**Kick-off: twin-hopper radio-controlled bait boat**

Carp anglers want to place loose bait further out than they can throw it, often at night. We will build a radio-controlled boat with two hoppers that carries bait to the spot, drops it and comes back for more. Plan for 120 boats a year.

What it must do:
- Carry 1 kg of bait in each hopper. Either one is released alone by radio and is ready for refilling without tools.
- Stay upright and dry inside with only one hopper full, and while that one empties.
- Drive on 12 V at 60 W, for 1.2 hours of mixed running. Radio reach is 500 m.
- Run from the sealed lead battery that anglers already own: 12 V, 7.2 Ah, 151 x 65 x 94 mm, 2.25 kg, 4.8 mm tabs. It must come out for charging without tools.
- Fit our existing carry bag, 800 x 310 x 270 mm inside, with everything fitted.
- Weigh no more than 6.5 kg with the battery.
- Be carried by one hand when loaded, and survive grounding on a stone with its full weight.
- Work in weedy margins without fouling at every trip.
- Reach IP65. It lives outdoors, in rain and sun.
- Show white light ahead, a different colour on each side and red astern, switched by radio. The battery's state must be readable from outside.
- Stop and keep its bait if the signal is lost.
- Let a dealer change any motor, actuator or seal with hand tools.

Our own shop does general plastics, wood and metal work. Regular suppliers cover laminating, moulding, casting, extrusion, machining, sheet metal, printing, rubber, plating, painting and electronics.

## Design

Positions are in mm: x forward from the stern, y to port, z up from the lower edge of the deck's lip.

## What the bag and the bait decide

The bag caps the beam at 310, and roll stiffness comes from beam, so I use 300. Length is 785. From keel (z = -114) to antenna tip (z = 136) is 250.

Load cases:
- Carrying: 5.84 kg boat + 2 kg bait = 7.84 kg, or 77 N on the handle. Grounding puts the same 77 N on one point under the stern.
- One full tray: 1 kg centred at y = 78 heels the boat with 9.81 x 0.078 = 0.77 N m. Tipping carries the bait out to about y = 147, which nearly doubles that.

The second case drives the deck joint: the boat's edge will dip, so the joint must stand being under water.

## Layout choices

| Choice | Taken | Rejected | Why it loses |
|---|---|---|---|
| Release | trays tipping over the side | trapdoors in the bottom | a 200 x 50 well through about 70 of draught gives up 0.7 l of buoyancy per hopper, and its door must seal under water |
| Tray pivot | y = 119 | under the bait, y = 78 | the pouring edge would end at y = 104, inside the 150 lip |
| Tray drive | servo, both ways | latch and spring | somebody has to reset it by hand |
| Propulsion | one motor and a rudder | two such motors | 10 A empties 7.2 Ah in 0.7 h even at its nominal capacity |
| Shells | thermoformed ASA | hand-laid glass fibre | six shells a boat make 720 lay-ups a year, each holding a mould while it cures |
| Deck screws | from below, into blind holes | from above, through the deck | twenty holes through a skin that dips |

The battery sits low at x = 460, under the hatch, and balances the motor and trays aft.

## Trays that empty while the boat leans

Each tray is 239 x 107 over its rim. The outer wall leans 35 degrees from upright, so at 103 degrees of tip it slopes down at 103 - 55 = 48 degrees. The pouring edge then hangs just outside the lip. If the other tray's load heels the boat, about 36 degrees remain.

Lifting takes (1 + 0.2 kg) x 9.81 x 0.041 m = 0.48 N m. The servo is rated at 0.7 N m and stalls at 1.67. An Oldham coupling takes up its offset from the 6 mm shaft. At rest the tray lies on rubber buffers, which unload the servo.

The forward bush carries two O-rings and draws out forward once servo, coupling and cap are off. The aft bush is blind and needs no seal.

## A deck joint that may go under

A ring 7 thick is bonded into the corner of the deck. Twenty M3 screws rise through the hull's flange into inserts in its blind holes. The 3 mm gasket lies unbroken inboard of them in a rebate 2 deep. The flange stops on the ring's land, so the gasket is always squeezed by a third. Water that passes a screw is still outside.

## Propeller, rudder and weed

The motor gives 0.08 N m at 5,000 rpm, or 42 W of shaft power from 60 W. It drives a 50 mm propeller through a jaw coupling and a 4 mm shaft in a greased tube. Ahead thrust goes into the aft bush, whose rim stops on the skeg.

The race is at most 5,000/60 x 0.04 = 3.3 m/s, about 10 N on the 50 x 36 blade. The blade's middle is 8 behind the stock, so steering asks 0.08 N m of a servo rated at 0.3.

A 3 mm brass grille lies flush with the keel. On a stone, one of its 4 mm bars sees 77 x 90/4 = 1,730 N mm over 6 mm³, or 290 MPa. It therefore needs half-hard sheet, which yields at about 360; at 2 mm thick the bar would see 650 and bend. As a free beam between its screws, the 20 mm crossbar sees 77 x 140/4 = 2,700 N mm over 30 mm³, or 90 MPa, and gives about 0.9 mm. The bars stand out 28 aft of it. One alone would see 77 x 28/6 = 360 MPa there, but a tie across their ends shares the load. These ends rise by the crossbar's 0.9, about 0.6 from its twist and 0.6 of their own, 2.1 in all; the rudder has 3.2 above them. The propeller has 2 above the bars. The grille screws to bonded feet, so none of its screws pierces the bottom.

## Carrying

The handle stands on the spine between the trays, because the hatch takes the roof further forward. Its 12 mm bar sees 77 x 192/4 = 3,700 N mm, or 22 MPa. Under it are 25 mm for fingers.

## Pieces, materials and processes

| Pieces | Material | Process, and what it asks |
|---|---|---|
| Hull, deck, hatch, liner, trays | ASA | thermoformed, trimmed, drilled in jigs; draft of 3 degrees or more, no undercuts |
| Nut ring | ABS | routed; all but the chamfer from one side |
| Gaskets | EPDM foam | cut flat |
| Shelf; gland caps | ABS; acetal | laser-cut |
| Battery box | ASA | filament printed, mouth down |
| Skeg, servo mounts, bearing blocks, coupler discs, guard feet | PA12 | powder printed, no supports; mount bores reamed |
| Tray shafts, propeller shaft, rudder stock | stainless 316 | bright bar, turned, ground, flats milled |
| Tray straps | stainless 316 | laser-cut, one bend |
| Handle posts | stainless 303 | turned |
| Handle bar, bezels, couplers, servo hubs | aluminium 6061-T6 | turned; milled or broached where needed |
| Motor bracket, servo bridge, motor, stud and handle plates | aluminium 5052-H32 | laser-cut; the first two bent |
| Tray bushes, rudder tube, collar | brass C360 | turned |
| Stern tube | brass C260 | drawn tube, faced and reamed |
| Guard, tiller, rudder blade | brass C260 | laser-cut; guard from half-hard sheet, painted |
| Stern bush, stuffing box | phosphor bronze | turned |
| Distribution board | FR4 | circuit-board line |

Motor, servos, coupling, propeller, speed controller, regulator, receiver, seals, lamps, switch and voltmeter are bought.

## Current and leads

A 25 A fuse and a 30 A switch feed three protected branches. Weed can stall the motor at 20 A, so a thermal protector sits on its can, in its own lead; radio and trays stay alive. The servo rail peaks at 1 + 2 + 2 + 0.1 = 5.1 A from an 8 A regulator. Deck leads form one loom, with slack enough to lay the deck beside the hull while plugged.

## Assembly and service

1. Bond skeg, stern tube, stuffing box and motor bracket on one mandrel, then the rudder tube and servo bridge.
2. Pack the tube with grease while both ends are open; fit shaft, propeller and coupling.
3. Align the motor, then clamp its plate. Fit the steering and guard.
4. Fit battery box, shelf and electronics.
5. Equip the deck, lay it upside down beside the hull to plug it in, then screw it on; add trays and hatch.

For service, twenty screws free the deck and open the inside. The motor slides 13 forward out of its coupling and lifts out. Spare motors come with protector, leads and plug fitted, because the leads are soldered and the protector is bonded to the can. The upper tray-servo screws need an angled key, and the shaft tube is repacked yearly.

## Check against the brief

| Target | Verdict |
|---|---|
| 1 kg per hopper | met for torque, 0.48 N m against 0.7, and for strength, as even one strap alone sees 480/7.5 = 64 MPa against about 205 at yield; missed by volume for most loose bait: a tray holds about 0.75 l struck, so 1 kg fits only at 1.3 kg per litre; for pellets at about 0.65 it must hold 1/0.65 = 1.5 l, so its walls must rise, the outer one more upright to stay within the beam, and it must tip beyond 103 degrees to keep its pouring slope; list, pouring and hand room must then be worked out again |
| Separate release, reset by radio | met: each tray has its own servo and channel, driven both ways; whether wet bait slides off at 36 degrees is to be tested |
| Upright and dry with one hopper full | to be tested; estimated list 12 degrees, about 20 while tipping, with the joint up to 15 under |
| 12 V, 60 W | met for current: 12 V x 5 A; not shown for heat: 60 - 42 = 18 W warm a closed hull, and the protector opens with the can at 85 C, so the can's temperature must be worked out, then measured |
| 1.2 h mixed running | to be tested; full throttle lasts about an hour |
| 500 m reach | to be tested |
| Given battery, out without tools | met: 155 x 67 pocket, 4.8 receptacles; three knobs, a strap and plugs |
| Bag 800 x 310 x 270 | met: 785 x 300 x 250 |
| 6.5 kg | met at 5.84 kg; thick shells could bring about 6.3, so weigh the first boat |
| One-hand carrying | met for the bar's strength, 22 MPa against about 275 at yield; the deck's roof under its posts must still be worked out; missed for balance: the boat hangs bow-down, as the handle's middle is 262 behind the battery's, so whether full trays spill is to be tested; the grip must move forward to the loaded boat's centre of gravity, once that is worked out, and still let the hatch off |
| Grounding | to be tested; in 3 mm half-hard brass the crossbar sees 90 MPa and the 4 mm bars 1,730/6 = 290, against about 360 at yield, and the bars' aft ends stay 3.2 - 2.1 = 1.1 clear of the rudder |
| Weed | to be tested |
| IP65 | to be tested, as is long sun on the shells, though ASA resists it |
| Lights, battery state | met: white ahead, blue to port, green to starboard, red astern, on channel 5; voltmeter in the roof |
| Signal loss | set in the receiver; to be tested |
| Hand-tool service | met: spare motors come ready to plug in, servos are screwed in, and O-rings, lip seal and taped gaskets pull out once uncovered |
| 120 a year | suits these processes; not costed |

Two more points stay open. The tunnel roof is 3 above the blade tips and only about 8 under water when the boat is empty, so a hard start may draw air; if the first boat does, its speed controller needs a soft start. There is no flotation foam, so a swamped boat sinks. At 5.84 kg the mass allows it, as even 6 l at 0.03 kg per litre weigh 0.18 kg, so it should go in if the hull has the room.

The model that follows still has the low trays, the handle aft and no foam. I won't release it until the first two are changed and the foam is settled. Thick shells leave 6.5 - 6.3 = 0.2 kg, too little for all three: taller trays about 0.1 and 6 l of foam 0.18 make 0.28 even before the handle. The first boat's weight therefore decides whether enough foam to float it when swamped can go in. If not, the shells must get lighter, or the buyer be asked whether it may sink.

design.py (build123d, millimetres) builds the pieces and their assembly, and ends with product, the parts list, where each made piece names the folder of its shop programs. Part 1 of 3:

FILE: design.py
"""X runs forward from the stern, y to port; heights count from the lower edge of the deck's lip."""

from functools import cache
from math import copysign, cos, pi, radians, sin, tan

from build123d import *


def sind(angle):
    return sin(radians(angle))


def cosd(angle):
    return cos(radians(angle))


def tand(angle):
    return tan(radians(angle))


# ---------------------------------------------------------------- sizes
SIDES = (1, -1)  # port, starboard
BOND = 0.1  # under glued feet and pads
M3_CLEAR, M4_CLEAR, M5_CLEAR = 3.4, 4.5, 5.5

DECK_WALL, HULL_WALL, HATCH_WALL, TRAY_WALL = 2.2, 2.4, 3, 2.2  # as the sheets thin over their tools
FLANGE_Z, FOREDECK_Z, HOUSE_Z, COAMING_Z = 14, 28, 69, 76
LIP_DRAFT, FOREDECK_DRAFT, HOUSE_DRAFT, BAY_DRAFT, HOUSE_RAKE, NOSE_RAKE, HATCH_DRAFT = 6, 30, 9, 4, 21, 13, 6
HOUSE_AFT, BAY_AFT, BAY_FORE, POD_X, NOSE_X, HOUSE_Y, SPINE_Y = 30, 86, 309, 584, 654, 138, 35
SHOULDER_X, SHOULDER_Y, SHOULDER_DRAFT = 405, 135, 7  # forward of the bays the house's side draws in with the lip
FOREDECK_PEAK, FOREDECK_R = 590, 3000
ROOF_BREAK, ROOF_R, RIDGE_Z, RIDGE_R, RIDGE_SLOPE = 520, 550, 68, 12, 38
TRANSOM_X, TRANSOM_RAKE, RIM_INSET = 27, 6, 4

# Deck joint: screwed from below, behind the lip, so that the deck lifts off every motor, servo and plug
# It dips by up to 15 as a last full tray tips, so the holes are blind and the gasket runs unbroken inboard of the screws.
RING_OUT, RING_LAND, RING_IN, RING_T, RING_CHAMFER, DECK_GASKET_T, DECK_GAP = 3.8, 11, 16, 7, 2, 3, 2
DECK_SCREW_COUNT, DECK_SCREW_INSET, DECK_SCREW_HOLE = 20, 7.5, 3.6
INSERT_D, INSERT_L, INSERT_HOLE = 4, 4, 5  # heat-set insert M3
JOINT_Z = FLANGE_Z - DECK_WALL - BOND - RING_T
RIM_Z = JOINT_Z - HULL_WALL

# Plans, port side from aft forward: x, y, corner radius, draft of the edge that follows
LIP_PLAN = [(-2, 0, 1000, LIP_DRAFT), (10, 150, 12, LIP_DRAFT), (430, 150, 1190, LIP_DRAFT), (680, 95, 480, LIP_DRAFT), (790, 0, 9, LIP_DRAFT)]
FOREDECK_PLAN = [(x, y, r, FOREDECK_DRAFT) for x, y, r in ((370, 131, 8), (428, 131, 300), (530, 116, 500), (640, 78, 400), (754, 0, 8))]
HOUSE_PLAN = [(HOUSE_AFT, HOUSE_Y, 9, HOUSE_DRAFT), (BAY_AFT, HOUSE_Y, 6, BAY_DRAFT), (BAY_AFT, SPINE_Y, 8, 5), (BAY_FORE, SPINE_Y, 8, BAY_DRAFT),
              (BAY_FORE, HOUSE_Y, 6, SHOULDER_DRAFT), (SHOULDER_X, SHOULDER_Y, 7, 10), (SHOULDER_X + 4, 121, 6, 12), (505, 112, 400, 19),
              (POD_X, 93, 8, NOSE_RAKE), (POD_X, 50, 5, 7), (NOSE_X, 34, 8, NOSE_RAKE)]
HATCH_PLAN = [(x, y, r, HATCH_DRAFT) for x, y, r in ((343, 71, 11), (490, 71, 250), (572, 42, 60), (590, 0, 40))]
OPENING_PLAN = [(367, 54, 10, 0), (487, 54, 230, 0), (554, 30, 14, 0)]  # under the hatch
LINER_DRAFT = 20
LINER_PLAN = [(x, y, r, LINER_DRAFT) for x, y, r in ((376, 45, 10), (485, 45, 200), (545, 23, 10))]  # under the hatch
HULL_PLAN = [(TRANSOM_X, 134, 10, 3), (426, 134, 900, 12), (666, 80, 400, 24), (768, 0, 12, 24)]

# Bottom: a vee with a flat keel; its rounds are centred level with the propeller shaft
SHAFT_Z, KEEL_Y, KEEL_R, DEADRISE, FOREFOOT_X, FOREFOOT_R = -84, 20, 30, 25, 500, 420
TUNNEL_Z, TUNNEL_Y, TUNNEL_DRAFT, RAMP_X, RAMP_ANGLE, RAMP_R = -56, 40, 8, 170, 30, 16
BILGE_R = KEEL_R - HULL_WALL - BOND

# Hatch
HATCH_GAP, GASKET_T, GASKET_SQUEEZE, GASKET_W = 1, 8, 2.5, 8  # very soft closed-cell EPDM, ASTM D1056 2A0: about 60 N in all
LINER_WALL, LINER_DEPTH, LINER_PLAY, LINER_VENT = 1.3, 14, 2, 3  # a pan that makes the hatch a closed box, stiff from knob to knob
HATCH_Z0, HATCH_Z1 = HOUSE_Z + 0.4, COAMING_Z + GASKET_T - GASKET_SQUEEZE + HATCH_WALL  # the skirt lands before the gasket is crushed
KNOBS, KNOB_D, KNOB_H = [(358, -56), (358, 56), (566, 0)], 20, 13
STUD_PLATE, STUD_PLATE_R, STUD_PLATE_T, STUD_D, STUD_L, HATCH_HOLE = 13, 4.5, 4, 4, 25, 5
STUD_Z = COAMING_Z - DECK_WALL - BOND - STUD_PLATE_T

# Trays
TRAY_X0, TRAY_X1, TRAY_Y0, TRAY_Y1, TRAY_FLOOR, TRAY_CORNER = 78, 317, 32, 139, 20, 8
TRAY_RIM_END, TRAY_RIM_SIDE, TRAY_DRAFT, TRAY_BILGE = 12, 6, 4, 5
TRAY_LEAN, TRAY_TIP = 35, 103  # tipped, the outer wall falls 48 degrees, and 36 with the boat heeled by the other tray's load
TRAY_X, TRAY_RIM_Z = (TRAY_X0 + TRAY_X1) / 2, HOUSE_Z + 2.5
BUFFER_D, BUFFER_X, BUFFER_Y = 12, 66, 56  # what the tray rests on
PIVOT_Y, PIVOT_Z, PIVOT_BORE, RUN_FIT, FLAT = 119, 31, 6, 0.05, 0.5
PIVOT_X0, PIVOT_X1, PIVOT_FLAT_L = BAY_AFT, 331.5, 7
STRAP_X, STRAP_W, STRAP_T, STRAP_LEAN, STRAP_REACH, STRAP_TOP, STRAP_HOLES = 86, 20, 1.5, 21, 58, 4, (-31, -51)  # under the tray
STRAP_MID, STRAP_SEAT, TRAY_HOLE_D = PIVOT_BORE / 2 - FLAT + STRAP_T / 2, STRAP_W + 0.5, 4
BUSH_D, BUSH_SEAT, BUSH_WALL_HOLE, FORE_BUSH_X, AFT_BUSH_X, AFT_BUSH_L, AFT_BUSH_BORE = 10, 10.2, 10.2, 304, 93, 17, 10  # behind the bays' walls
CORD, GLAND_DEPTH, GLAND_H = 1.5, 1.2, 2  # O-rings and their glands
MOUNT_X, MOUNT_W, END_PLAY = 322, 18, 0.3
BUSH_FLANGE_D, BUSH_FLANGE_L, BUSH_GROOVE_X, FLANGE_PLAY = 13, 3, 316, 0.2  # the fore bush draws out forward with both its O-rings, and frees the shaft
CAP_T, CAP_BORE, CAP_TOP, CAP_FOOT, CAP_SCREWS = 2, 6.4, 8.5, -15, [(-11.5, side * 5) for side in SIDES]  # the screwed cap that keeps it in
FORE_BUSH_L, COUPLER_X = MOUNT_X - FLANGE_PLAY - FORE_BUSH_X, MOUNT_X + CAP_T + END_PLAY
COUPLER_D, COUPLER_L, COUPLER_SCREW, HUB_L = 16, 10, 3.8, 7  # an Oldham coupling, which takes up the servo's offset from the shaft's line
SLOT_W, SLOT_DEPTH, DISC_D, DISC_T, TONGUE_PLAY = 4, 2.5, 15, 2, 0.25
BLOCK_X, BLOCK_H, PILOT_D, PILOT_L = 73, 26, 2.4, 9

# Standard servo: case 40.5 x 20.2 x 36, holes on 48 x 10, 25-tooth spline; heights from under its lugs
SERVO_L, SERVO_W, SERVO_LOW, SERVO_LUG, SERVO_TOP, SERVO_BOSS, SERVO_TIP, SERVO_OFFSET = 40.5, 20.2, -27, 2.5, 9, 10.5, 14.5, 10
SERVO_HOLES = [(x - SERVO_OFFSET, y) for x in (24, -24) for y in (5, -5)]
SPLINE_TEETH, SPLINE_D, SPLINE_ROOT, SPLINE_PLAY = 25, 5.9, 5.4, 0.01
DISC_X = COUPLER_X + COUPLER_L
TRAY_SERVO_X = DISC_X + DISC_T + HUB_L + 0.2 + SERVO_BOSS

# Handle
BAR_D, BAR_L, BAR_Z, BAR_FLAT, BAR_FLAT_W, BAR_THREAD, BAR_HOLE = 12, 240, 100, 1, 10, 6.6, 8
POST_PITCH, POST_D, POST_FOOT_D, POST_FOOT_H = 192, 10, 15, 6
POST_H = BAR_Z - BAR_D / 2 + BAR_FLAT - HOUSE_Z
POSTS = [TRAY_X - POST_PITCH / 2, TRAY_X + POST_PITCH / 2]
BACKING_L, BACKING_W, BACKING_T = 208, 30, 1.5

# Deck fittings
ANTENNA_AT, ANTENNA_D, ANTENNA_H, SWITCH_AT = (358, -102), 5.5, 67, (370, 98)
METER_AT, METER_CUT, METER_R = (432, 87), (34, 18), 3.5  # to port of the hatch
VENT_AT = (470, 86)  # to port of the hatch: lets the hull breathe and the battery's gas out
ANTENNA_HOLE, SWITCH_HOLE, VENT_HOLE, LAMP_HOLE = 6.5, 12.5, 12.5, 8.1
BEZEL_D, BEZEL_L, BEZEL_RIM_D, BEZEL_RIM, BEZEL_BORE, BEZEL_SEAT_D, BEZEL_SEAT = 8, 6, 9.5, 1.5, 5.1, 6, 2.5
POD_LAMP, NOSE_LAMP_Z, SIDE_LAMP, STERN_LAMP, STERN_LAMP_PROUD = (66, 52), 53, (383, 56), (100, 50), 3.5

# Shaft line
SHAFT_BORE, SHAFT_X0, SHAFT_X1, SHAFT_THREAD, SHAFT_FLAT_L = 4, 96, 266, 12.5, 9.5
TUBE_D, TUBE_BORE, TUBE_X0, TUBE_X1, TUBE_HOLE, TUBE_SEAT_D, TUBE_SEAT_L = 8, 5, 112, 242, 8.2, 6, 11
STERN_BUSH_L, STERN_BUSH_RIM, PRESS_FIT = 10, 2, 0.03
STUFFING_D, STUFFING_L, STUFFING_NECK, STUFFING_SOCKET = 16, 21, (11, 7), (8.1, 8)
LIP_SEAL_D, LIP_SEAL_L, LIP_SEAL_SEAT, THRUST_D, THRUST_T, SHAFT_PLAY = 10, 4, 4.5, 14, 1, 0.2
STUFFING_X = TUBE_X1 - STUFFING_SOCKET[1]
COUPLING_X = STUFFING_X + STUFFING_L + SHAFT_PLAY + THRUST_T
COLLAR_D, COLLAR_L, COUPLING_D, COUPLING_L, COUPLING_SCREWS = 12, 6, 16, 25, (4.5, 20.5)
WASHER_T, LOCK_NUT_T = 0.8, 2
PROP_D, PROP_PITCH, PROP_HUB_D, PROP_HUB_L = 50, 40, 10, 20
MOTOR_X, MOTOR_D, MOTOR_L, MOTOR_PILOT, MOTOR_PITCH, MOTOR_SHAFT_D, MOTOR_SHAFT_L = 291, 42, 60, 17.5, 29, 5, 21  # 755 frame
FLUX_RING_AT, FLUX_RING_L, FLUX_RING_T = 12, 32, 1
MOTOR_DRAW = 13  # forward, out of the coupling; from there the motor lifts out aft of the battery box
PROTECTOR, PROTECTOR_AT, TIE_W, TIE_T = (20, 10, 4), 55.5, 2.5, 1  # a bimetal cut-out, bonded and tied to the can by the brushes
PLATE, PLATE_T, PLATE_PITCH, PLATE_WASHER, MOTOR_FLOAT = (84, 28), 3, 68, (12, 1.6), 1  # the motor is set in line with the shaft, then its plate is clamped from the front
BRACKET_T, BRACKET_R, BRACKET_TOP, BRACKET_WINDOW, CLINCH_HOLE = 2, 2, (44, 14), (40, 11), 5.4
FOOT_FROM, FOOT_TO, FOOT_L, FOOT_HOLES, FOOT_HOLE_X, FOOT_HOLE_D = 4, 50, 26, (15, 39), 16, 6
SKEG_BOSS_D, SKEG_FIN, SKEG_FOOT_W, SKEG_FOOT_T, SKEG_SEAT, SKEG_RELIEF, SKEG_GAP = 14, 5, 22, 2.5, 25, 9.5, 0.5

# Weed guard: an open grille, flush with the keel, which the boat stands on ashore; it is screwed to four bonded feet, not through the bottom
GUARD_T, GUARD_BAR, GUARD_PITCH, GUARD_BARS, GUARD_TIES, GUARD_NOSE, GUARD_BEAM, GUARD_BOW = 3, 4, 15, 7, (38, 155), 258, 20, 12
GUARD_FEET_X, GUARD_FEET_Y, GUARD_SOLE, GUARD_ROOT, GUARD_FOOT_H, SUNK_HEAD_D = (76, 220), 70, (18, 10), (40, 20), 26, 6.72
KEEL_Z = SHAFT_Z - KEEL_R
GUARD_Z, LIP_Z = KEEL_Z + GUARD_T, -KEEL_Z

# Steering
RUDDER_X, BLADE_H, BLADE_W, BLADE_LEAD, BLADE_T, BLADE_SLOT, STOCK_SLOT, RUDDER_SWING = 64, 50, 36, 10, 0.8, 0.9, 25, 40
PORT_RIM_D, PORT_RIM = 14, 1.5
BLADE_Z = TUNNEL_Z - PORT_RIM - 0.3
BRIDGE_Z, BRIDGE_W, BRIDGE_T, BRIDGE_R, RISER_X, BRIDGE_FOOT, BRIDGE_LUG = -19, 44, 3, 3, 146, 20, 20
KEY_HOLE_D, KEY_HOLE_IN, KEY_PITCH = 4, 5.5, 14
STEER_X, ARM, TILLER_T, TILLER_END_R, HORN_TOP, BALL_H = 122, 15, 3, 4.5, 16, 7
STEER_LEAD_X, LEAD_NOTCH_W, LEAD_NOTCH_DEPTH = STEER_X + 4, 7, 5  # where the servo's lead leaves its case, and the notch that it passes as the servo goes in
LINK_Z = BRIDGE_Z + HORN_TOP
PORT_TOP = LINK_Z - TILLER_T - COLLAR_L - WASHER_T
STOCK_L, STOCK_FLAT = LINK_Z + 1 - BLADE_Z + STOCK_SLOT, (1 + TILLER_T, 1 + TILLER_T + COLLAR_L)

# Battery bay
BATTERY, BATTERY_X, BATTERY_Z, TAB_AT = (151, 65, 94), 460, -103, (-63, 22)  # 12 V 7.2 Ah, 4.8 tabs
BATTERY_Y = -3  # offsets the gear to port, so that the boat floats level
BOX, BOX_WALL, FLARE_H, FLARE_ANGLE = (155, 67), 2.5, 12, 30  # the flared mouth guides the battery in from 7 to any side
BOX_WINDOW, BOX_WINDOWS_X, BOX_WINDOW_Z = (22, 28), (-62, -29, 29, 62), -81
FRAMES_X, FRAME_T, FRAME_Y, LIMBER_R, LIMBER_AT = (-45, 45), 3, 88, 5, 15
BELT_W, BELT_T, BELT_ROOM, BELT_BAR_D, BELT_BAR_OFF, BELT_BAR_Z, CHEEK_T, SLING_RISE, SLING_GRIP = 20, 1.5, 23, 5, 6, -68, 3, 25, 90
BELT_BAR_Y, MOUTH_Y = BOX[1] / 2 + BOX_WALL + BELT_BAR_OFF, BOX[1] / 2 + BOX_WALL + FLARE_H * tand(FLARE_ANGLE)
SHELF_Z, SHELF_T, SHELF_PLAY, SHELF_OUTLINE = -47, 3, 0.3, [(-96, 100), (44, 100), (106, 80)]
MOTOR_SOCKET_AT, SHELF_TONGUE = (346, 62), (32, 26)  # the motor's plug lies on a tongue of the shelf, to port of it
BOARD, BOARD_R, BOARD_AT, BOARD_HOLES, BOARD_HOLE_D, SPACER_H = (100, 48, 1.6), 2, (468, 70), (92, 40), 3.2, 5
CONNECTORS = {"XT60": (15.7, 8.1, 16), "XT30": (10.2, 5.2, 10), "PH2": (5.9, 4.5, 6), "XH3": (9.9, 5.8, 7), "XH6": (17.4, 5.8, 7)}  # each socket's body
POWER_PINS = {"XT60": (7.2, 4.5), "XT30": (5, 2.7)}  # pitch and hole
BOARD_PLUGS = {"battery": ("XT60", 30, -15, 180), "switch": ("XT60", -8, -15, 180), "controller": ("XT60", -42, 7, 270), "regulator": ("XT30", -42, -9, 90),
               "meter": ("PH2", -3, 18, 0), "signal": ("XH3", 32, 18, 0), "lamps": ("XH6", 11, 18, 0)}  # connector, x, y and turn on the board
ESC, ESC_AT, REGULATOR, REGULATOR_AT, RECEIVER, RECEIVER_AT = (45, 32, 26), (390, 72), (45, 20, 16), (496, -66), (47, 26, 15), (410, -70)
PLUG, PLUG_DEPTH, PLUGS_X = (2.6, 8, 14), 7, [-19 + 3.6 * k for k in range(7)]
COAX_X, COAX_D, COAX_DEPTH, COAX_L = 16, 2.4, 3, 11  # MMCX antenna plug
CLIP, LOOM_CLIP = (10, 5, 5), (16, 12, 9)  # base, bore and height of the leads in cable clips and tie mounts
LOOM_R, LOOM_CORES = 4.4, 14  # the loom's thin cores lie round its two power wires and the antenna lead

UP, DOWN, FORE, AFT, PORT, STARBOARD = (0, 0, 1), (0, 0, -1), (1, 0, 0), (-1, 0, 0), (0, 1, 0), (0, -1, 0)
LOW, HIGH = (Align.CENTER, Align.CENTER, Align.MIN), (Align.CENTER, Align.CENTER, Align.MAX)


# ---------------------------------------------------------------- plans, frames and sections
def both_sides(port, aft_draft=0):
    """A port half plan with its starboard mirror image."""
    return port + [(x, -y, r, port[k - 1][3] if k else aft_draft) for k, (x, y, r, _) in enumerate(port) if y][::-1]


LIP, HATCH, OPENING = both_sides(LIP_PLAN), both_sides(HATCH_PLAN, HATCH_DRAFT), both_sides(OPENING_PLAN)


def plan(ring, z=0.0, rise=0.0, inset=0.0):
    """The outline of a plan at z, with its walls followed for rise and moved in by inset."""
    ways = [(Vector(b[:2]) - Vector(a[:2])).normalized() for a, b in zip(ring, ring[1:] + ring[:1])]
    moves = [rise * tand(draft) + inset / cosd(draft) for *_, draft in ring]
    arcs = []
    for k, (x, y, r, _) in enumerate(ring):
        u, v = ways[k - 1], ways[k]
        turn, half = u.cross(v).Z, u.get_angle(v) / 2
        corner = Vector(x, y, z) + (u * moves[k] - v * moves[k - 1]) / turn
        r = max(r + copysign(inset, turn), 2)
        arcs.append((corner - u * r * tand(half), corner + (v - u).normalized() * r * (1 / cosd(half) - 1), corner + v * r * tand(half)))
    return Wire([edge for a, b in zip(arcs, arcs[1:] + arcs[:1]) for edge in (Edge.make_three_point_arc(*a), Edge.make_line(a[2], b[0]))])


def terrace(ring, given_at, z0, z1, inset, way=1):
    """A drafted block on a plan, from z0 to z1. It narrows upward, or downward if way is -1."""
    return Solid.make_loft([plan(ring, z, way * (z - given_at), inset) for z in (z0, z1)], ruled=True)


def creases(solid, low=-999, high=999):
    """The sharp edges of a solid that lie between two heights."""
    beside = {}
    for face in solid.faces():
        for edge in face.edges():
            beside.setdefault(edge, []).append(face)
    return [edge for edge, faces in beside.items() if len(faces) == 2 and low < (edge @ 0.5).Z < high
            and faces[0].normal_at(edge @ 0.5).get_angle(faces[1].normal_at(edge @ 0.5)) > 2]


def blended(solid, radius, low=-999, high=999):
    solid = solid.solid()
    return solid.fillet(radius, creases(solid, low, high))


def flanged(tub, underside, radius):
    """A tub that hangs from a wide flat sheet, blended where they meet."""
    box = tub.bounding_box()
    sheet = Solid.make_box(box.size.X + 100, box.size.Y + 100, 20, Plane((box.min.X - 50, box.min.Y - 50, underside)))
    whole = (tub + sheet).solid()
    return whole.fillet(radius, [edge for edge in creases(whole, high=underside + 1) if box.min.X - 1 < (edge @ 0.5).X < box.max.X + 1 and box.min.Y - 1 < (edge @ 0.5).Y < box.max.Y + 1])


def flank(side, radius, x=0.0, z=0.0):
    """The flat of the vee that touches a keel round of that radius: y runs along it to port, z points into the boat."""
    inward = Vector(0, -side * sind(DEADRISE), cosd(DEADRISE))
    return Plane(Vector(x, side * KEEL_Y, z) - inward * radius, x_dir=FORE, z_dir=inward)


def bay_wall(z, t=0.0):
    """How far a bay's end wall stands back from its foot at height z, t inside the skin."""
    return (z - FLANGE_Z) * tand(BAY_DRAFT) + t / cosd(BAY_DRAFT)


def lamp_seat(x, y, z, way, rake):
    """A lamp's seat on a wall whose foot passes through x, y and which faces that way."""
    way = Vector(way).normalized()
    return Plane(Vector(x, y, z) - way * (z - FLANGE_Z) * tand(rake), x_dir=way.cross(Vector(UP)), z_dir=way * cosd(rake) + Vector(UP) * sind(rake))


HEAD_LAMPS = [lamp_seat(POD_X, POD_LAMP[0], POD_LAMP[1], FORE, NOSE_RAKE), lamp_seat(NOSE_X, 0, NOSE_LAMP_Z, FORE, NOSE_RAKE), lamp_seat(POD_X, -POD_LAMP[0], POD_LAMP[1], FORE, NOSE_RAKE)]
SHOULDER_TAPER = (HOUSE_Y - SHOULDER_Y) / (SHOULDER_X - BAY_FORE)
SIDE_LAMPS = [lamp_seat(SIDE_LAMP[0], side * (HOUSE_Y - SHOULDER_TAPER * (SIDE_LAMP[0] - BAY_FORE)), SIDE_LAMP[1], (SHOULDER_TAPER, side, 0), SHOULDER_DRAFT) for side in SIDES]
STERN_LAMPS = [lamp_seat(HOUSE_AFT, side * STERN_LAMP[0], STERN_LAMP[1], AFT, HOUSE_RAKE) for side in SIDES]
LAMPS = HEAD_LAMPS + SIDE_LAMPS + STERN_LAMPS
GUARD_FEET = [(x, side * GUARD_FEET_Y) for side in SIDES for x in GUARD_FEET_X]


def round_the_lip(inset, count):
    """Places evenly spaced along the lip, alike to port and starboard."""
    line = plan(LIP, inset=inset)
    stern = line.param_at_point(line.edges().sort_by(Axis.X)[0] @ 0.5)
    return [tuple(line @ ((stern + (k + 0.5) / count) % 1))[:2] for k in range(count)]


DECK_SCREWS = round_the_lip(DECK_SCREW_INSET, DECK_SCREW_COUNT)

# Clips and tie mounts: the seat, the way that it faces, and the way that the leads run
CLIPS = [*[((x, 0, HOUSE_Z - DECK_WALL - BACKING_T), DOWN, FORE) for x in (145, 250)], ((158, -29, TUNNEL_Z + HULL_WALL + BOND), UP, FORE), ((372, -54, SHELF_Z), UP, FORE),
         *[((330, y, HOUSE_Z - DECK_WALL), DOWN, PORT) for y in (-55, 35)]]
LOOM_CLIPS = [((398, 78, HOUSE_Z - DECK_WALL), DOWN, FORE), ((495, 76, HOUSE_Z - DECK_WALL), DOWN, FORE), ((548, 66, SHELF_Z), UP, AFT), ((557, -8, SHELF_Z), UP, STARBOARD)]

# Holes of the shells: the seat on the outer skin, facing out, or for the deck screws on top of the hull's flange, facing up, and the diameter
DECK_HOLES = [*[(seat, LAMP_HOLE) for seat in LAMPS],
              *[(Plane((x, y, COAMING_Z)), M4_CLEAR) for x, y in KNOBS],
              *[(Plane((x, 0, HOUSE_Z)), M5_CLEAR) for x in POSTS],
              (Plane((*ANTENNA_AT, HOUSE_Z)), ANTENNA_HOLE), (Plane((*SWITCH_AT, HOUSE_Z)), SWITCH_HOLE), (Plane((*VENT_AT, HOUSE_Z)), VENT_HOLE),
              *[(Plane((BAY_FORE + bay_wall(PIVOT_Z), side * PIVOT_Y, PIVOT_Z), z_dir=AFT), BUSH_WALL_HOLE) for side in SIDES],
              *[(Plane((BAY_AFT - bay_wall(PIVOT_Z), side * PIVOT_Y, PIVOT_Z), z_dir=FORE), BUSH_WALL_HOLE) for side in SIDES]]
HULL_HOLES = [*[(Plane((x, y, JOINT_Z)), DECK_SCREW_HOLE) for x, y in DECK_SCREWS], (Plane((RUDDER_X, 0, TUNNEL_Z), z_dir=DOWN), TUBE_HOLE)]
TUBE_EXIT = RAMP_X + (TUNNEL_Z - SHAFT_Z) / tand(RAMP_ANGLE)
TRAY_HOLES = [(x, y) for x in (-STRAP_X, STRAP_X) for y in STRAP_HOLES]
BOARD_SCREWS = [(BOARD_AT[0] + i * BOARD_HOLES[0] / 2, BOARD_AT[1] + j * BOARD_HOLES[1] / 2) for i in SIDES for j in SIDES]


def transom(z):
    """x of the middle of a plate bonded inside the transom."""
    return TRANSOM_X + (RIM_Z - z) * tand(TRANSOM_RAKE) + (HULL_WALL + BOND + BRIDGE_T / 2) / cosd(TRANSOM_RAKE) - RUDDER_X


def lean(z):
    """y of the middle of a strap's upper leg, which lies on the shaft's flat."""
    return z * tand(STRAP_LEAN) - STRAP_MID / cosd(STRAP_LEAN)


# Middle lines of the bent strips
FOOT_DROP = TUNNEL_Z + HULL_WALL + BOND - BRIDGE_Z
BRIDGE_LINE = [(transom(BRIDGE_Z + BRIDGE_LUG), BRIDGE_LUG), (transom(BRIDGE_Z - BRIDGE_T / 2), -BRIDGE_T / 2), (RISER_X - RUDDER_X, -BRIDGE_T / 2),
               (RISER_X - RUDDER_X, FOOT_DROP + BRIDGE_T / 2), (RISER_X - RUDDER_X + BRIDGE_FOOT, FOOT_DROP + BRIDGE_T / 2)]
STRAP_Z = TRAY_FLOOR - PIVOT_Z - STRAP_T / 2
STRAP_LINE = [(-STRAP_REACH, STRAP_Z), (lean(STRAP_Z), STRAP_Z), (lean(STRAP_TOP), STRAP_TOP)]
STRAP_R = TRAY_BILGE - 1


def strip(line, thickness, radius):
    """The section of a bent strip about its middle line."""
    with BuildSketch() as section:
        with BuildLine():
            FilletPolyline(*line, radius=radius + thickness / 2)
        trace(line_width=thickness)
    return section.sketch


def spline_points(play=0.0):
    """The 25-tooth servo spline."""
    radii = (SPLINE_D / 2 + play, SPLINE_ROOT / 2 + play)
    return [(radii[k % 2] * cosd(180 * k / SPLINE_TEETH), radii[k % 2] * sind(180 * k / SPLINE_TEETH)) for k in range(2 * SPLINE_TEETH)]


def rims(part, end, diameter):
    """The round edge of that diameter on a part's lowest (0) or highest (-1) face."""
    return part.edges().filter_by(GeomType.CIRCLE).group_by(Axis.Z)[end].filter_by(lambda edge: abs(2 * edge.radius - diameter) < 0.01)


# ---------------------------------------------------------------- skins: t = 0 is the outside, t = wall the forming tool
@cache
def deck_form(t, foot=0):
    flange = blended(terrace(LIP, 0, foot, FLANGE_Z - t, t), 4.5 - t, low=5)
    with BuildPart() as camber:
        with BuildSketch(Plane.XZ), Locations((FOREDECK_PEAK, FOREDECK_Z - FOREDECK_R)):
            Circle(FOREDECK_R - t)
        extrude(amount=200, both=True)
    foredeck = blended(terrace(both_sides(FOREDECK_PLAN, FOREDECK_DRAFT), FLANGE_Z, 8, FOREDECK_Z + 2, t) & camber.part, 5 - t, low=9)
    with BuildPart() as roof:
        with BuildSketch(Plane.XZ):
            with BuildLine():
                level = Polyline((700, 0), (0, 0), (0, HOUSE_Z - t), (ROOF_BREAK, HOUSE_Z - t))
                fall = JernArc(level @ 1, (1, 0), ROOF_R - t, -18)
                Line(fall @ 1, level @ 0)
            make_face()
        extrude(amount=200, both=True)
        with BuildSketch(Plane.YZ.offset(ROOF_BREAK)) as gable:
            apex = RIDGE_Z - RIDGE_R + (RIDGE_R - t) / cosd(RIDGE_SLOPE)
            Polygon((0, apex), (-40, apex - 40 * tand(RIDGE_SLOPE)), (40, apex - 40 * tand(RIDGE_SLOPE)), align=None)
            fillet(gable.vertices().sort_by(Axis.Y)[-1], RIDGE_R - t)
        extrude(amount=NOSE_X - ROOF_BREAK)
        fillet([edge for edge in creases(roof.solid(), low=50) if abs((edge @ 0.5).Y) < 40 and ROOF_BREAK < (edge @ 0.5).X < NOSE_X - 1], 6 + t)
    house = blended(terrace(both_sides(HOUSE_PLAN, HOUSE_RAKE), FLANGE_Z, 9, HOUSE_Z + 2, t) & roof.part, 5.5 - t, low=12)
    coaming = blended(terrace(HATCH, HATCH_Z0, 55, COAMING_Z - t, HATCH_WALL + HATCH_GAP + t), 4 - t, low=HATCH_Z0)
    house = blended(house + coaming, 1 + t, low=50)
    return blended(blended(flange + foredeck, 3 + t, low=5) + house, 2 + t, low=5)


def vee_section(radius, half_width, top):
    """The bottom's section about the shaft: a vee with keel rounds of that radius, and upright sides."""
    knee = KEEL_Y + radius * tand(DEADRISE / 2)
    port = [(knee, -radius), (half_width, (half_width - knee) * tand(DEADRISE) - radius), (half_width, top)]
    with BuildSketch() as section:
        Polygon(*port, *[(-y, z) for y, z in reversed(port)], align=None)
        fillet(section.vertices().group_by(Axis.Y)[0], radius)
    return section.sketch


def bottom_form(t):
    section = (Plane.YZ.offset(FOREFOOT_X) * Pos(0, SHAFT_Z) * vee_section(KEEL_R - t, 170, 144)).face()
    with BuildPart() as bottom:
        extrude(section, amount=FOREFOOT_X, dir=AFT)
        revolve(section, Axis((FOREFOOT_X, 0, SHAFT_Z - KEEL_R + FOREFOOT_R), (0, -1, 0)), 55)
        with Locations((0, 0, -30)):
            Box(FOREFOOT_X + 150, 340, 100, align=(Align.MIN, Align.CENTER, Align.MIN))
    return bottom.part


@cache
def hull_form(t):
    sides = terrace(both_sides(HULL_PLAN, TRANSOM_RAKE), RIM_Z, SHAFT_Z - KEEL_R - 2, RIM_Z + 8, t, way=-1)
    body = blended(sides & bottom_form(t), 8 - t, high=0)
    with BuildPart() as tunnel:
        with BuildSketch(Plane.YZ), Locations((0, TUNNEL_Z + t)):
            Trapezoid(2 * (TUNNEL_Y + t * tand(45 - TUNNEL_DRAFT / 2) + 70 * tand(TUNNEL_DRAFT)), 70, 90 - TUNNEL_DRAFT, align=(Align.CENTER, Align.MAX))
        extrude(amount=RAMP_X + 140)
        split(bisect_by=Plane((RAMP_X, 0, TUNNEL_Z), z_dir=(sind(RAMP_ANGLE), 0, cosd(RAMP_ANGLE))).offset(t), keep=Keep.BOTTOM)
        fillet(tunnel.edges().filter_by(Axis.Y).group_by(Axis.Z)[-1].sort_by(Axis.X)[-1], RAMP_R + t)
        fillet([edge for edge in creases(tunnel.solid(), low=TUNNEL_Z - 60) if (edge @ 0.5).X > 1], 6 + t)
    return flanged(blended(body - tunnel.part, 5 - t, high=0), RIM_Z + t, 2 + t)


def hatch_form(t, foot=HATCH_Z0):
    return blended(terrace(HATCH, HATCH_Z0, foot, HATCH_Z1 - t, t), 4 - t, low=HATCH_Z1 - 5)


def liner_form(t):
    """The top of its rim is at z = 0."""
    pan = terrace(both_sides(LINER_PLAN, LINER_DRAFT), -LINER_WALL, t - LINER_DEPTH, 4, t, way=-1)
    return flanged(blended(pan, 4 - t, high=t + 1 - LINER_DEPTH), t - LINER_WALL, 1 + t)


def tray_form(t):
    """About the shaft, at the tray's middle, with +y outboard."""
    seat, floor, half = TRAY_RIM_Z - PIVOT_Z, TRAY_FLOOR - PIVOT_Z + t, (TRAY_X1 - TRAY_X0) / 2 - TRAY_RIM_END
    inner, outer = TRAY_Y0 + TRAY_RIM_SIDE - PIVOT_Y, TRAY_Y1 - TRAY_RIM_SIDE - PIVOT_Y
    ring = [(-half, outer, 9, TRAY_LEAN), (half, outer, 9, TRAY_DRAFT), (half, inner, 9, TRAY_DRAFT), (-half, inner, 9, TRAY_DRAFT)]
    return flanged(blended(terrace(ring, seat, floor, seat + 6, t, way=-1), TRAY_BILGE - t, high=floor + 1), seat + t, 1 + t)


def tray_outline():
    with BuildSketch() as rim, Locations((0, (TRAY_Y0 + TRAY_Y1) / 2 - PIVOT_Y)):
        RectangleRounded(TRAY_X1 - TRAY_X0, TRAY_Y1 - TRAY_Y0, TRAY_CORNER)
    return rim.sketch


def meter_cut():
    with BuildSketch() as cut, Locations(METER_AT):
        RectangleRounded(*METER_CUT, METER_R)
    return cut.sketch


def joint_band(outside):
    """A band along the lip, from that inset to the nut ring's inner edge."""
    with BuildSketch() as band:
        add(Face(plan(LIP, inset=outside)))
        add(Face(plan(LIP, inset=RING_IN)), mode=Mode.SUBTRACT)
    return band.sketch


# ---------------------------------------------------------------- made pieces
def make_hull():
    outside, inside = hull_form(0), hull_form(HULL_WALL)
    with BuildPart() as hull:
        add(outside)
        add(inside, mode=Mode.SUBTRACT)
        extrude(Face(plan(LIP, JOINT_Z + 1, inset=RIM_INSET)), amount=140, dir=DOWN, mode=Mode.INTERSECT)
        add([Solid.make_cylinder(d / 2, 8, seat.offset(-6)) for seat, d in HULL_HOLES], mode=Mode.SUBTRACT)
        with Locations(Plane((TUBE_EXIT, 0, SHAFT_Z), z_dir=FORE)):
            Cylinder(TUBE_HOLE / 2, 36, mode=Mode.SUBTRACT)
    return hull.part


def make_deck():
    outside, inside, meter = deck_form(0), deck_form(DECK_WALL, -1), meter_cut()
    with BuildPart() as deck:
        add(outside)
        add(inside, mode=Mode.SUBTRACT)
        extrude(Face(plan(OPENING, COAMING_Z + 1)), amount=6, dir=DOWN, mode=Mode.SUBTRACT)
        extrude(Pos(0, 0, HOUSE_Z + 1) * meter, amount=6, dir=DOWN, mode=Mode.SUBTRACT)
        add([Solid.make_cylinder(d / 2, 6, seat.offset(-4)) for seat, d in DECK_HOLES], mode=Mode.SUBTRACT)
    return deck.part


def make_hatch():
    with BuildPart() as hatch:
        add(hatch_form(0))
        add(hatch_form(HATCH_WALL, HATCH_Z0 - 1), mode=Mode.SUBTRACT)
        with Locations(*[(x, y, HATCH_Z1) for x, y in KNOBS]):
            Hole(HATCH_HOLE / 2, 5)
    return hatch.part


def make_hatch_liner():
    outside, inside = liner_form(0), liner_form(LINER_WALL)
    with BuildPart() as liner:
        add(outside)
        add(inside, mode=Mode.SUBTRACT)
        extrude(Face(plan(OPENING, inset=LINER_PLAY)), amount=LINER_DEPTH + 1, both=True, mode=Mode.INTERSECT)
        with Locations((BATTERY_X, 0, -LINER_DEPTH)):
            Cylinder(LINER_VENT / 2, 4 * LINER_WALL, mode=Mode.SUBTRACT)
    return liner.part


def make_hatch_gasket():
    """It runs round the opening, inside the studs."""
    with BuildPart() as gasket:
        extrude(Face(plan(OPENING, inset=-GASKET_W)), amount=GASKET_T, dir=UP)
        extrude(Face(plan(OPENING)), amount=GASKET_T, dir=UP, mode=Mode.SUBTRACT)
    return gasket.part


def make_stud_plate():
    with BuildPart() as plate:
        with BuildSketch():
            RectangleRounded(STUD_PLATE, STUD_PLATE, STUD_PLATE_R)
        extrude(amount=STUD_PLATE_T)
        Hole(STUD_D / 2)
    return plate.part


def make_nut_ring():
    """Bonded into the corner of the deck, to flange and lip alike. The hull's flange stops on its land, which sets the squeeze of the gasket in the rebate."""
    band, rebate = joint_band(RING_OUT), joint_band(RING_LAND)
    with BuildPart() as ring:
        extrude(band, amount=RING_T, dir=UP)
        chamfer(ring.faces().sort_by(Axis.Z)[-1].outer_wire().edges(), RING_CHAMFER)
        extrude(rebate, amount=DECK_GAP, dir=UP, mode=Mode.SUBTRACT)
        with Locations(*DECK_SCREWS):
            Cylinder(INSERT_D / 2, INSERT_HOLE, align=LOW, mode=Mode.SUBTRACT)
    return ring.part


def make_deck_gasket():
    band = joint_band(RING_LAND)
    with BuildPart() as gasket:
        extrude(band, amount=DECK_GASKET_T, dir=UP)
    return gasket.part


def make_tray():
    outside, inside, rim = tray_form(0), tray_form(TRAY_WALL), tray_outline()
    with BuildPart() as tray:
        add(outside)
        add(inside, mode=Mode.SUBTRACT)
        extrude(rim, amount=50, both=True, mode=Mode.INTERSECT)
        with Locations(*[(x, y, TRAY_FLOOR - PIVOT_Z) for x, y in TRAY_HOLES]):
            Cylinder(TRAY_HOLE_D / 2, 8, mode=Mode.SUBTRACT)
    return tray.part


def make_tray_strap():
    section = Plane.YZ * strip(STRAP_LINE, STRAP_T, STRAP_R)
    with BuildPart() as strap:
        extrude(section, amount=STRAP_W / 2, both=True)
        with Locations(*[(0, y, STRAP_Z) for y in STRAP_HOLES]):
            Cylinder(M3_CLEAR / 2, 2 * STRAP_T, mode=Mode.SUBTRACT)
    return strap.part


def make_tray_shaft():
    """Along z from its aft end; the flats face +x."""
    length = PIVOT_X1 - PIVOT_X0
    with BuildPart() as shaft:
        Cylinder((PIVOT_BORE - RUN_FIT) / 2, length, align=LOW)
        chamfer(shaft.edges().filter_by(GeomType.CIRCLE), 0.5)
        with Locations(*[(PIVOT_BORE / 2 - FLAT + 1, 0, TRAY_X - PIVOT_X0 + side * STRAP_X) for side in SIDES]):
            Box(2, PIVOT_BORE, STRAP_SEAT, mode=Mode.SUBTRACT)
        with Locations((PIVOT_BORE / 2 - FLAT + 1, 0, length)):
            Box(2, PIVOT_BORE, PIVOT_FLAT_L, align=HIGH, mode=Mode.SUBTRACT)
    return shaft.part


def make_fore_bush():
    """The shaft's O-ring lies in the open gland at the top; the one in the groove seals it in the servo mount, and keeps it from turning."""
    with BuildPart() as bush:
        Cylinder((BUSH_D - RUN_FIT) / 2, FORE_BUSH_L, align=LOW)
        with Locations((0, 0, BUSH_GROOVE_X - FORE_BUSH_X)):
            Cylinder(BUSH_D / 2, GLAND_H, mode=Mode.SUBTRACT)
            Cylinder(BUSH_D / 2 - GLAND_DEPTH, GLAND_H)
        with Locations((0, 0, FORE_BUSH_L)):
            Cylinder(BUSH_FLANGE_D / 2, BUSH_FLANGE_L, align=HIGH)
            CounterBoreHole(PIVOT_BORE / 2, PIVOT_BORE / 2 + GLAND_DEPTH, GLAND_H)
        chamfer(rims(bush, 0, PIVOT_BORE) + rims(bush, 0, BUSH_D - RUN_FIT) + rims(bush, -1, BUSH_FLANGE_D), 0.3)
    return bush.part


def make_gland_cap():
    """About the shaft, with +x up. It closes the gland and keeps the bush in; the coupler runs against it."""
    with BuildPart() as cap:
        with BuildSketch():
            with Locations((CAP_TOP, 0)):
                RectangleRounded(CAP_TOP - CAP_FOOT, MOUNT_W, 3, align=(Align.MAX, Align.CENTER))
            Circle(CAP_BORE / 2, mode=Mode.SUBTRACT)
            with Locations(*CAP_SCREWS):
                Circle(M3_CLEAR / 2, mode=Mode.SUBTRACT)
        extrude(amount=CAP_T)
    return cap.part


def make_aft_bush():
    """Blind, so that it needs no seal."""
    with BuildPart() as bush:
        Cylinder(BUSH_D / 2, AFT_BUSH_L, align=HIGH)
        chamfer(bush.edges().filter_by(GeomType.CIRCLE), 0.3)
        Cylinder(PIVOT_BORE / 2, AFT_BUSH_BORE, align=HIGH, mode=Mode.SUBTRACT)
        with Locations((0, 0, -AFT_BUSH_BORE)):
            Cylinder(PIVOT_BORE / 2 - 0.1, 1, align=HIGH, mode=Mode.SUBTRACT)
        with Locations((0, 0, -AFT_BUSH_BORE - 1)):
            Cone(0, PIVOT_BORE / 2 - 0.1, (PIVOT_BORE / 2 - 0.1) / tand(59), align=HIGH, mode=Mode.SUBTRACT)
        chamfer(rims(bush, -1, PIVOT_BORE), 0.3)
    return bush.part


def make_servo_mount():
    """About the shaft, at the face that the gland cap lies on."""
    wall = lambda z: (BAY_FORE + bay_wall(PIVOT_Z + z, DECK_WALL + BOND) - MOUNT_X, z)
    lugs, case = TRAY_SERVO_X - SERVO_LUG - MOUNT_X, TRAY_SERVO_X - SERVO_TOP - MOUNT_X - 1.5
    top, foot = SERVO_L / 2 - SERVO_OFFSET + 0.35, -SERVO_L / 2 - SERVO_OFFSET - 0.35
    with BuildPart() as mount:
        with BuildSketch(Plane.XZ) as side:
            Polygon(wall(top + 7.4), wall(CAP_FOOT - 0.5), (case - 6, foot - 7.4), (lugs, foot - 7.4), (lugs, foot), (case, foot), (case, -20), (0, CAP_FOOT - 2),
                    (0, top), (lugs, top), (lugs, top + 7.4), align=None)
            fillet(side.vertices().filter_by(lambda v: abs(v.X) < 0.01), 1.5)
        extrude(amount=MOUNT_W / 2, both=True)
        chamfer(mount.faces().sort_by(Axis.X)[0].edges().sort_by(SortBy.LENGTH)[-2:], 1.2)
        with Locations(Plane.YZ):
            CounterBoreHole(BUSH_D / 2, BUSH_FLANGE_D / 2 + FLANGE_PLAY, BUSH_FLANGE_L + FLANGE_PLAY)
        chamfer(mount.edges().filter_by(GeomType.CIRCLE).filter_by(lambda edge: abs(2 * edge.radius - BUSH_D) < 0.01).sort_by(Axis.X)[-1], 0.5)
        with Locations(*[Plane((x, y, z), z_dir=FORE) for x, holes in ((lugs, SERVO_HOLES), (0, CAP_SCREWS)) for z, y in holes]):
            Cylinder(PILOT_D / 2, PILOT_L, align=HIGH, mode=Mode.SUBTRACT)
    return mount.part


def make_bearing_block():
    """About the shaft, at its aft face."""
    wall = lambda z: (BAY_AFT - bay_wall(PIVOT_Z + z, DECK_WALL + BOND) - BLOCK_X, z)
    with BuildPart() as block:
        with BuildSketch(Plane.XZ):
            Polygon((0, -8), (5, -BLOCK_H / 2), wall(-BLOCK_H / 2), wall(BLOCK_H / 2 + 4), (5, BLOCK_H / 2 + 4), (0, 8), align=None)
        extrude(amount=MOUNT_W / 2, both=True)
        chamfer(block.faces().sort_by(Axis.X)[-1].edges().sort_by(SortBy.LENGTH)[-2:], 1.2)
        with Locations(Plane((AFT_BUSH_X - AFT_BUSH_L - BLOCK_X, 0, 0), z_dir=FORE)):
            Cylinder(BUSH_SEAT / 2, AFT_BUSH_L, align=LOW, mode=Mode.SUBTRACT)
    return block.part


def make_coupler():
    """The Oldham coupling's hub on the tray shaft; its slot runs along y."""
    with BuildPart() as coupler:
        Cylinder(COUPLER_D / 2, COUPLER_L, align=LOW)
        chamfer(coupler.edges().filter_by(GeomType.CIRCLE), 0.5)
        Hole(PIVOT_BORE / 2)
        chamfer(rims(coupler, 0, PIVOT_BORE), 0.3)
        with Locations((0, 0, COUPLER_L)):
            Box(SLOT_W, COUPLER_D, SLOT_DEPTH, align=HIGH, mode=Mode.SUBTRACT)
        with Locations(Plane((0, 0, COUPLER_SCREW), z_dir=FORE)):
            Cylinder(2, COUPLER_D, align=LOW, mode=Mode.SUBTRACT)
    return coupler.part


def make_coupler_disc():
    width, height = SLOT_W - TONGUE_PLAY, SLOT_DEPTH - TONGUE_PLAY
    with BuildPart() as disc:
        Box(width, DISC_D, height, align=HIGH)
        with Locations((0, 0, DISC_T)):
            Box(DISC_D, width, height, align=LOW)
        chamfer(disc.edges().group_by(Axis.Z)[0].filter_by(Axis.Y) + disc.edges().group_by(Axis.Z)[-1].filter_by(Axis.X), 0.4)
        Cylinder(DISC_D / 2, DISC_T, align=LOW)
        Cylinder(DISC_D / 2, DISC_D, mode=Mode.INTERSECT)
    return disc.part


def make_servo_hub():
    """The Oldham coupling's hub on the servo; its slot runs along x."""
    with BuildPart() as hub:
        Cylinder(COUPLER_D / 2, HUB_L, align=LOW)
        chamfer(hub.edges().filter_by(GeomType.CIRCLE), 0.5)
        with BuildSketch():
            Polygon(*spline_points(SPLINE_PLAY), align=None)  # 25-tooth servo spline
        extrude(amount=HUB_L, mode=Mode.SUBTRACT)
        Box(COUPLER_D, SLOT_W, SLOT_DEPTH, align=LOW, mode=Mode.SUBTRACT)
    return hub.part


def make_handle_bar():
    """Along z about its middle; the flats face +x."""
    with BuildPart() as bar:
        Cylinder(BAR_D / 2, BAR_L)
        chamfer(bar.edges().filter_by(GeomType.CIRCLE), 0.8)
        with Locations(*[Plane((BAR_D / 2 - BAR_FLAT, 0, side * POST_PITCH / 2), x_dir=UP, z_dir=FORE) for side in SIDES]):
            Box(BAR_FLAT_W, BAR_D, 2, align=LOW, mode=Mode.SUBTRACT)
            Cylinder(2.5, BAR_THREAD, align=HIGH, mode=Mode.SUBTRACT)
            Cylinder(2.1, BAR_HOLE, align=HIGH, mode=Mode.SUBTRACT)
            with Locations((0, 0, -BAR_HOLE)):
                Cone(0, 2.1, 2.1 / tand(70), align=HIGH, mode=Mode.SUBTRACT)
    return bar.part


def make_handle_post():
    with BuildPart() as post:
        Cylinder(POST_FOOT_D / 2, POST_FOOT_H, align=LOW)
        chamfer(rims(post, -1, POST_FOOT_D), 1)
        Cylinder(POST_D / 2, POST_H, align=LOW)
        chamfer(rims(post, -1, POST_D), 0.5)
        Hole(M5_CLEAR / 2)
    return post.part


def make_handle_plate():
    with BuildPart() as plate:
        with BuildSketch():
            RectangleRounded(BACKING_L, BACKING_W, 6)
            with GridLocations(POST_PITCH, 0, 2, 1):
                Circle(M5_CLEAR / 2, mode=Mode.SUBTRACT)
        extrude(amount=BACKING_T)
    return plate.part


def make_lamp_bezel(proud=0.0):
    with BuildPart() as bezel:
        Cylinder(BEZEL_D / 2, BEZEL_L, align=HIGH)
        Cylinder(BEZEL_RIM_D / 2, BEZEL_RIM + proud, align=LOW)
        chamfer(rims(bezel, 0, BEZEL_D) + rims(bezel, -1, BEZEL_RIM_D), 0.3)
        with Locations(Plane((0, 0, -BEZEL_L), z_dir=DOWN)):
            CounterBoreHole(BEZEL_BORE / 2, BEZEL_SEAT_D / 2, BEZEL_SEAT + proud)  # 5 mm LED
    return bezel.part


def make_stern_bezel():
    return make_lamp_bezel(STERN_LAMP_PROUD)


def make_stern_tube():
    with BuildPart() as tube:
        Cylinder(TUBE_D / 2, TUBE_X1 - TUBE_X0, align=LOW)
        chamfer(tube.edges().filter_by(GeomType.CIRCLE), 0.3)
        Hole(TUBE_BORE / 2)
        with Locations(-Plane.XY):
            Cylinder(TUBE_SEAT_D / 2, TUBE_SEAT_L, align=HIGH, mode=Mode.SUBTRACT)
            Cylinder(TUBE_SEAT_D / 2 - 0.1, TUBE_SEAT_L + 1, align=HIGH, mode=Mode.SUBTRACT)
    return tube.part


def make_stern_bush():
    """Its rim stops on the skeg, and hands the propeller's thrust on to it."""
    with BuildPart() as bush:
        Cylinder(SKEG_BOSS_D / 2, STERN_BUSH_RIM, align=HIGH)
        Cylinder((TUBE_SEAT_D + PRESS_FIT) / 2, STERN_BUSH_L, align=LOW)
        chamfer(rims(bush, -1, TUBE_SEAT_D + PRESS_FIT), 0.3)
        Hole(SHAFT_BORE / 2)
        chamfer(rims(bush, -1, SHAFT_BORE) + rims(bush, 0, SHAFT_BORE), 0.3)
    return bush.part

def make_stuffing_box():
    """From aft: the tube's socket, the forward bearing, the lip seal's seat."""
    with BuildPart() as box:
        Cylinder(STUFFING_NECK[0] / 2, STUFFING_NECK[1], align=LOW)
        with Locations((0, 0, STUFFING_L)):
            Cylinder(STUFFING_D / 2, STUFFING_L - STUFFING_NECK[1], align=HIGH)
        chamfer(rims(box, 0, STUFFING_NECK[0]) + rims(box, -1, STUFFING_D), 0.3)
        with Locations((0, 0, STUFFING_L)):
            CounterBoreHole(SHAFT_BORE / 2, LIP_SEAL_D / 2, LIP_SEAL_SEAT)  # shaft seal 4 x 10 x 4
        Cylinder(STUFFING_SOCKET[0] / 2, STUFFING_SOCKET[1], align=LOW, mode=Mode.SUBTRACT)
        with Locations((0, 0, STUFFING_SOCKET[1])):
            Cone(TUBE_BORE / 2, 0, TUBE_BORE / 2, align=LOW, mode=Mode.SUBTRACT)  # leads the shaft into the bearing
        chamfer(rims(box, 0, STUFFING_SOCKET[0]) + rims(box, -1, LIP_SEAL_D), 0.3)
    return box.part


def make_propeller_shaft():
    """Along z from its threaded end; the flat faces +x."""
    length = SHAFT_X1 - SHAFT_X0
    with BuildPart() as shaft:
        Cylinder((SHAFT_BORE - RUN_FIT) / 2, length, align=LOW)
        Cylinder(SHAFT_BORE / 2, SHAFT_THREAD, align=LOW)  # M4
        chamfer(rims(shaft, 0, SHAFT_BORE) + rims(shaft, -1, SHAFT_BORE - RUN_FIT), 0.5)
        with Locations((SHAFT_BORE / 2 - FLAT + 1, 0, length)):
            Box(2, SHAFT_BORE, SHAFT_FLAT_L, align=HIGH, mode=Mode.SUBTRACT)
    return shaft.part


def make_collar():
    with BuildPart() as collar:
        Cylinder(COLLAR_D / 2, COLLAR_L, align=LOW)
        Hole(SHAFT_BORE / 2)
        chamfer(collar.edges().filter_by(GeomType.CIRCLE), 0.3)
        with Locations(Plane((0, 0, COLLAR_L / 2), z_dir=FORE)):
            Cylinder(1.5, COLLAR_D, align=LOW, mode=Mode.SUBTRACT)
    return collar.part


def make_skeg():
    """About the shaft, at its aft face. The fin reaches down to back the guard; only the bore's aft end locates the tube."""
    roof = TUNNEL_Z - SHAFT_Z - BOND
    knee = RAMP_X - TUBE_X0 - BOND * tand(RAMP_ANGLE / 2)
    heel = GUARD_Z + SKEG_GAP - SHAFT_Z
    toe = (knee + (roof - heel) / tand(RAMP_ANGLE), heel)
    with BuildPart() as tunnel:
        with BuildSketch(Plane.XZ) as side:
            Polygon((0, roof), (0, heel), toe, (knee, roof), align=None)
            fillet(side.vertices().group_by(Axis.Y)[-1].sort_by(Axis.X)[-1], RAMP_R)
        extrude(amount=SKEG_FOOT_W / 2, both=True)
    with BuildPart() as skeg:
        add(tunnel.part)
        with Locations((-SKEG_FOOT_T * tand(RAMP_ANGLE / 2), 0, -SKEG_FOOT_T)):
            add(tunnel.part, mode=Mode.SUBTRACT)
        with BuildSketch():
            with Locations((SKEG_FIN + 2, 0)):
                SlotOverall(2 * toe[0], SKEG_FIN, align=(Align.MIN, Align.CENTER))
        extrude(amount=roof, both=True)
        with Locations(Plane.YZ):
            Cylinder(SKEG_BOSS_D / 2, toe[0], align=LOW)
        chamfer(skeg.edges().filter_by(GeomType.CIRCLE).sort_by(Axis.X)[0], 0.5)
        add(tunnel.part, mode=Mode.INTERSECT)
        with Locations(Plane.YZ):
            Cylinder(TUBE_HOLE / 2, toe[0], align=LOW, mode=Mode.SUBTRACT)
        with Locations(Plane.YZ.offset(SKEG_SEAT)):
            Cylinder(SKEG_RELIEF / 2, toe[0], align=LOW, mode=Mode.SUBTRACT)
    return skeg.part


def bracket_corner(side, along, radius):
    """y, z of a point along a flank of the vee."""
    point = flank(side, radius).from_local_coords((0, side * along))
    return point.Y, point.Z


def bracket_wall():
    """The upright of the motor bracket, out to where its bends begin."""
    port = [bracket_corner(1, along, BILGE_R - BRACKET_T - BRACKET_R) for along in (FOOT_FROM, FOOT_TO)]
    port += [bracket_corner(1, FOOT_TO, BILGE_R - 16), BRACKET_TOP]
    with BuildSketch() as wall:
        Polygon(*port, *[(-y, z) for y, z in reversed(port)], align=None)
        fillet(wall.vertices().filter_by(lambda v: v.Y > 10), 6)
        with Locations((0, -BRACKET_WINDOW[1])):
            RectangleRounded(BRACKET_WINDOW[0], MOTOR_D, 4, align=(Align.CENTER, Align.MIN), mode=Mode.SUBTRACT)  # open at the top, so that the motor lifts out
        fillet(wall.vertices().group_by(Axis.Y)[-1].filter_by(lambda v: abs(v.X) < BRACKET_WINDOW[0] / 2 + 1), 3)
        with GridLocations(PLATE_PITCH, 0, 2, 1):
            Circle(CLINCH_HOLE / 2, mode=Mode.SUBTRACT)  # clinch nut M4
    return wall.sketch


def make_motor_bracket():
    """About the shaft, at the face that the motor plate lies on."""
    wall = Plane.YZ * bracket_wall()
    foot = Plane.XZ * strip([(-BRACKET_T / 2, BRACKET_T + BRACKET_R + 1), (-BRACKET_T / 2, BRACKET_T / 2), (FOOT_L, BRACKET_T / 2)], BRACKET_T, BRACKET_R)
    with BuildPart() as bracket:
        extrude(wall, amount=BRACKET_T, dir=AFT)
        for side in SIDES:
            seat = flank(side, BILGE_R).location
            extrude(seat * Pos(0, side * (FOOT_FROM + FOOT_TO) / 2) * foot, amount=(FOOT_TO - FOOT_FROM) / 2, both=True)
            with Locations(*[seat * Pos(FOOT_HOLE_X, side * along) for along in FOOT_HOLES]):
                Cylinder(FOOT_HOLE_D / 2, 3 * BRACKET_T, mode=Mode.SUBTRACT)  # keys for the adhesive
    return bracket.part


def make_motor_plate():
    with BuildPart() as plate:
        with BuildSketch():
            SlotOverall(*PLATE)
            Circle(MOTOR_PILOT / 2 + 0.15, mode=Mode.SUBTRACT)  # 755 motor face
            with GridLocations(MOTOR_PITCH, 0, 2, 1):
                Circle(M4_CLEAR / 2, mode=Mode.SUBTRACT)
            with GridLocations(PLATE_PITCH, 0, 2, 1):
                Circle(2 + MOTOR_FLOAT, mode=Mode.SUBTRACT)
        extrude(amount=PLATE_T)
    return plate.part


def guard_outline():
    """Bars along the flow, a beam under propeller and rudder, and a swept bow that sheds weed."""
    half, sweep = GUARD_PITCH * (GUARD_BARS - 1) / 2, (GUARD_NOSE - GUARD_FEET_X[1]) / GUARD_FEET_Y
    members = [((GUARD_TIES[0], y), (GUARD_NOSE - sweep * abs(y), y), GUARD_BAR) for y in [GUARD_PITCH * k - half for k in range(GUARD_BARS)]]
    members += [((x, -half), (x, half), GUARD_BAR) for x in GUARD_TIES]
    members += [((GUARD_FEET_X[0], -GUARD_FEET_Y), (GUARD_FEET_X[0], GUARD_FEET_Y), GUARD_BEAM)]
    members += [((GUARD_NOSE, 0), (GUARD_FEET_X[1], side * GUARD_FEET_Y), GUARD_BOW) for side in SIDES]
    with BuildSketch() as grille:
        for start, end, width in members:
            SlotCenterPoint((Vector(start) + Vector(end)) / 2, end, width)
    return grille.sketch


def make_guard():
    grille = guard_outline()
    with BuildPart() as guard:
        extrude(grille, amount=GUARD_T)
        with Locations(*[Plane((x, y, 0), z_dir=DOWN) for x, y in GUARD_FEET]):
            CounterSinkHole(M3_CLEAR / 2, SUNK_HEAD_D / 2, counter_sink_angle=90)
    return guard.part


def make_guard_foot():
    """About its screw, on top of the guard, with +y outboard."""
    with BuildPart() as foot:
        for z, section in ((0, GUARD_SOLE), (GUARD_FOOT_H, GUARD_ROOT)):
            with BuildSketch(Plane.XY.offset(z)):
                SlotOverall(*section)
        loft()
        split(bisect_by=Plane(Pos(0, -GUARD_FEET_Y, SHAFT_Z - GUARD_Z) * flank(1, KEEL_R + BOND).location), keep=Keep.BOTTOM)
        Cylinder(INSERT_D / 2, 2 * INSERT_L, align=LOW, mode=Mode.SUBTRACT)
    return foot.part


def make_rudder_blade():
    """Flat, with the stock along -y from the origin and +x forward."""
    with BuildPart() as blade:
        with BuildSketch() as outline:
            with Locations((BLADE_LEAD, 0)):
                Rectangle(BLADE_W, BLADE_H, align=Align.MAX)
            fillet(outline.vertices().group_by(Axis.Y)[0], 6)
            fillet(outline.vertices().group_by(Axis.Y)[-1], 2)
        extrude(amount=BLADE_T)
    return blade.part


def make_rudder_stock():
    """Along z from its slotted end; slot and flat lie so that +x is forward."""
    with BuildPart() as stock:
        Cylinder((SHAFT_BORE - RUN_FIT) / 2, STOCK_L, align=LOW)
        chamfer(stock.edges().filter_by(GeomType.CIRCLE), 0.4)
        Box(2 * SHAFT_BORE, BLADE_SLOT, STOCK_SLOT, align=LOW, mode=Mode.SUBTRACT)
        with Locations((SHAFT_BORE / 2 - FLAT + 1, 0, STOCK_L - STOCK_FLAT[0])):
            Box(2, SHAFT_BORE, STOCK_FLAT[1] - STOCK_FLAT[0], align=HIGH, mode=Mode.SUBTRACT)
    return stock.part


def make_rudder_tube():
    length = PORT_TOP - TUNNEL_Z
    with BuildPart() as tube:
        Cylinder(PORT_RIM_D / 2, PORT_RIM, align=HIGH)
        Cylinder(TUBE_D / 2, length, align=LOW)
        chamfer(rims(tube, -1, TUBE_D), 0.3)
        with Locations((0, 0, length)):
            CounterBoreHole(SHAFT_BORE / 2, SHAFT_BORE / 2 + GLAND_DEPTH, GLAND_H)
        chamfer(rims(tube, 0, SHAFT_BORE), 0.3)
    return tube.part
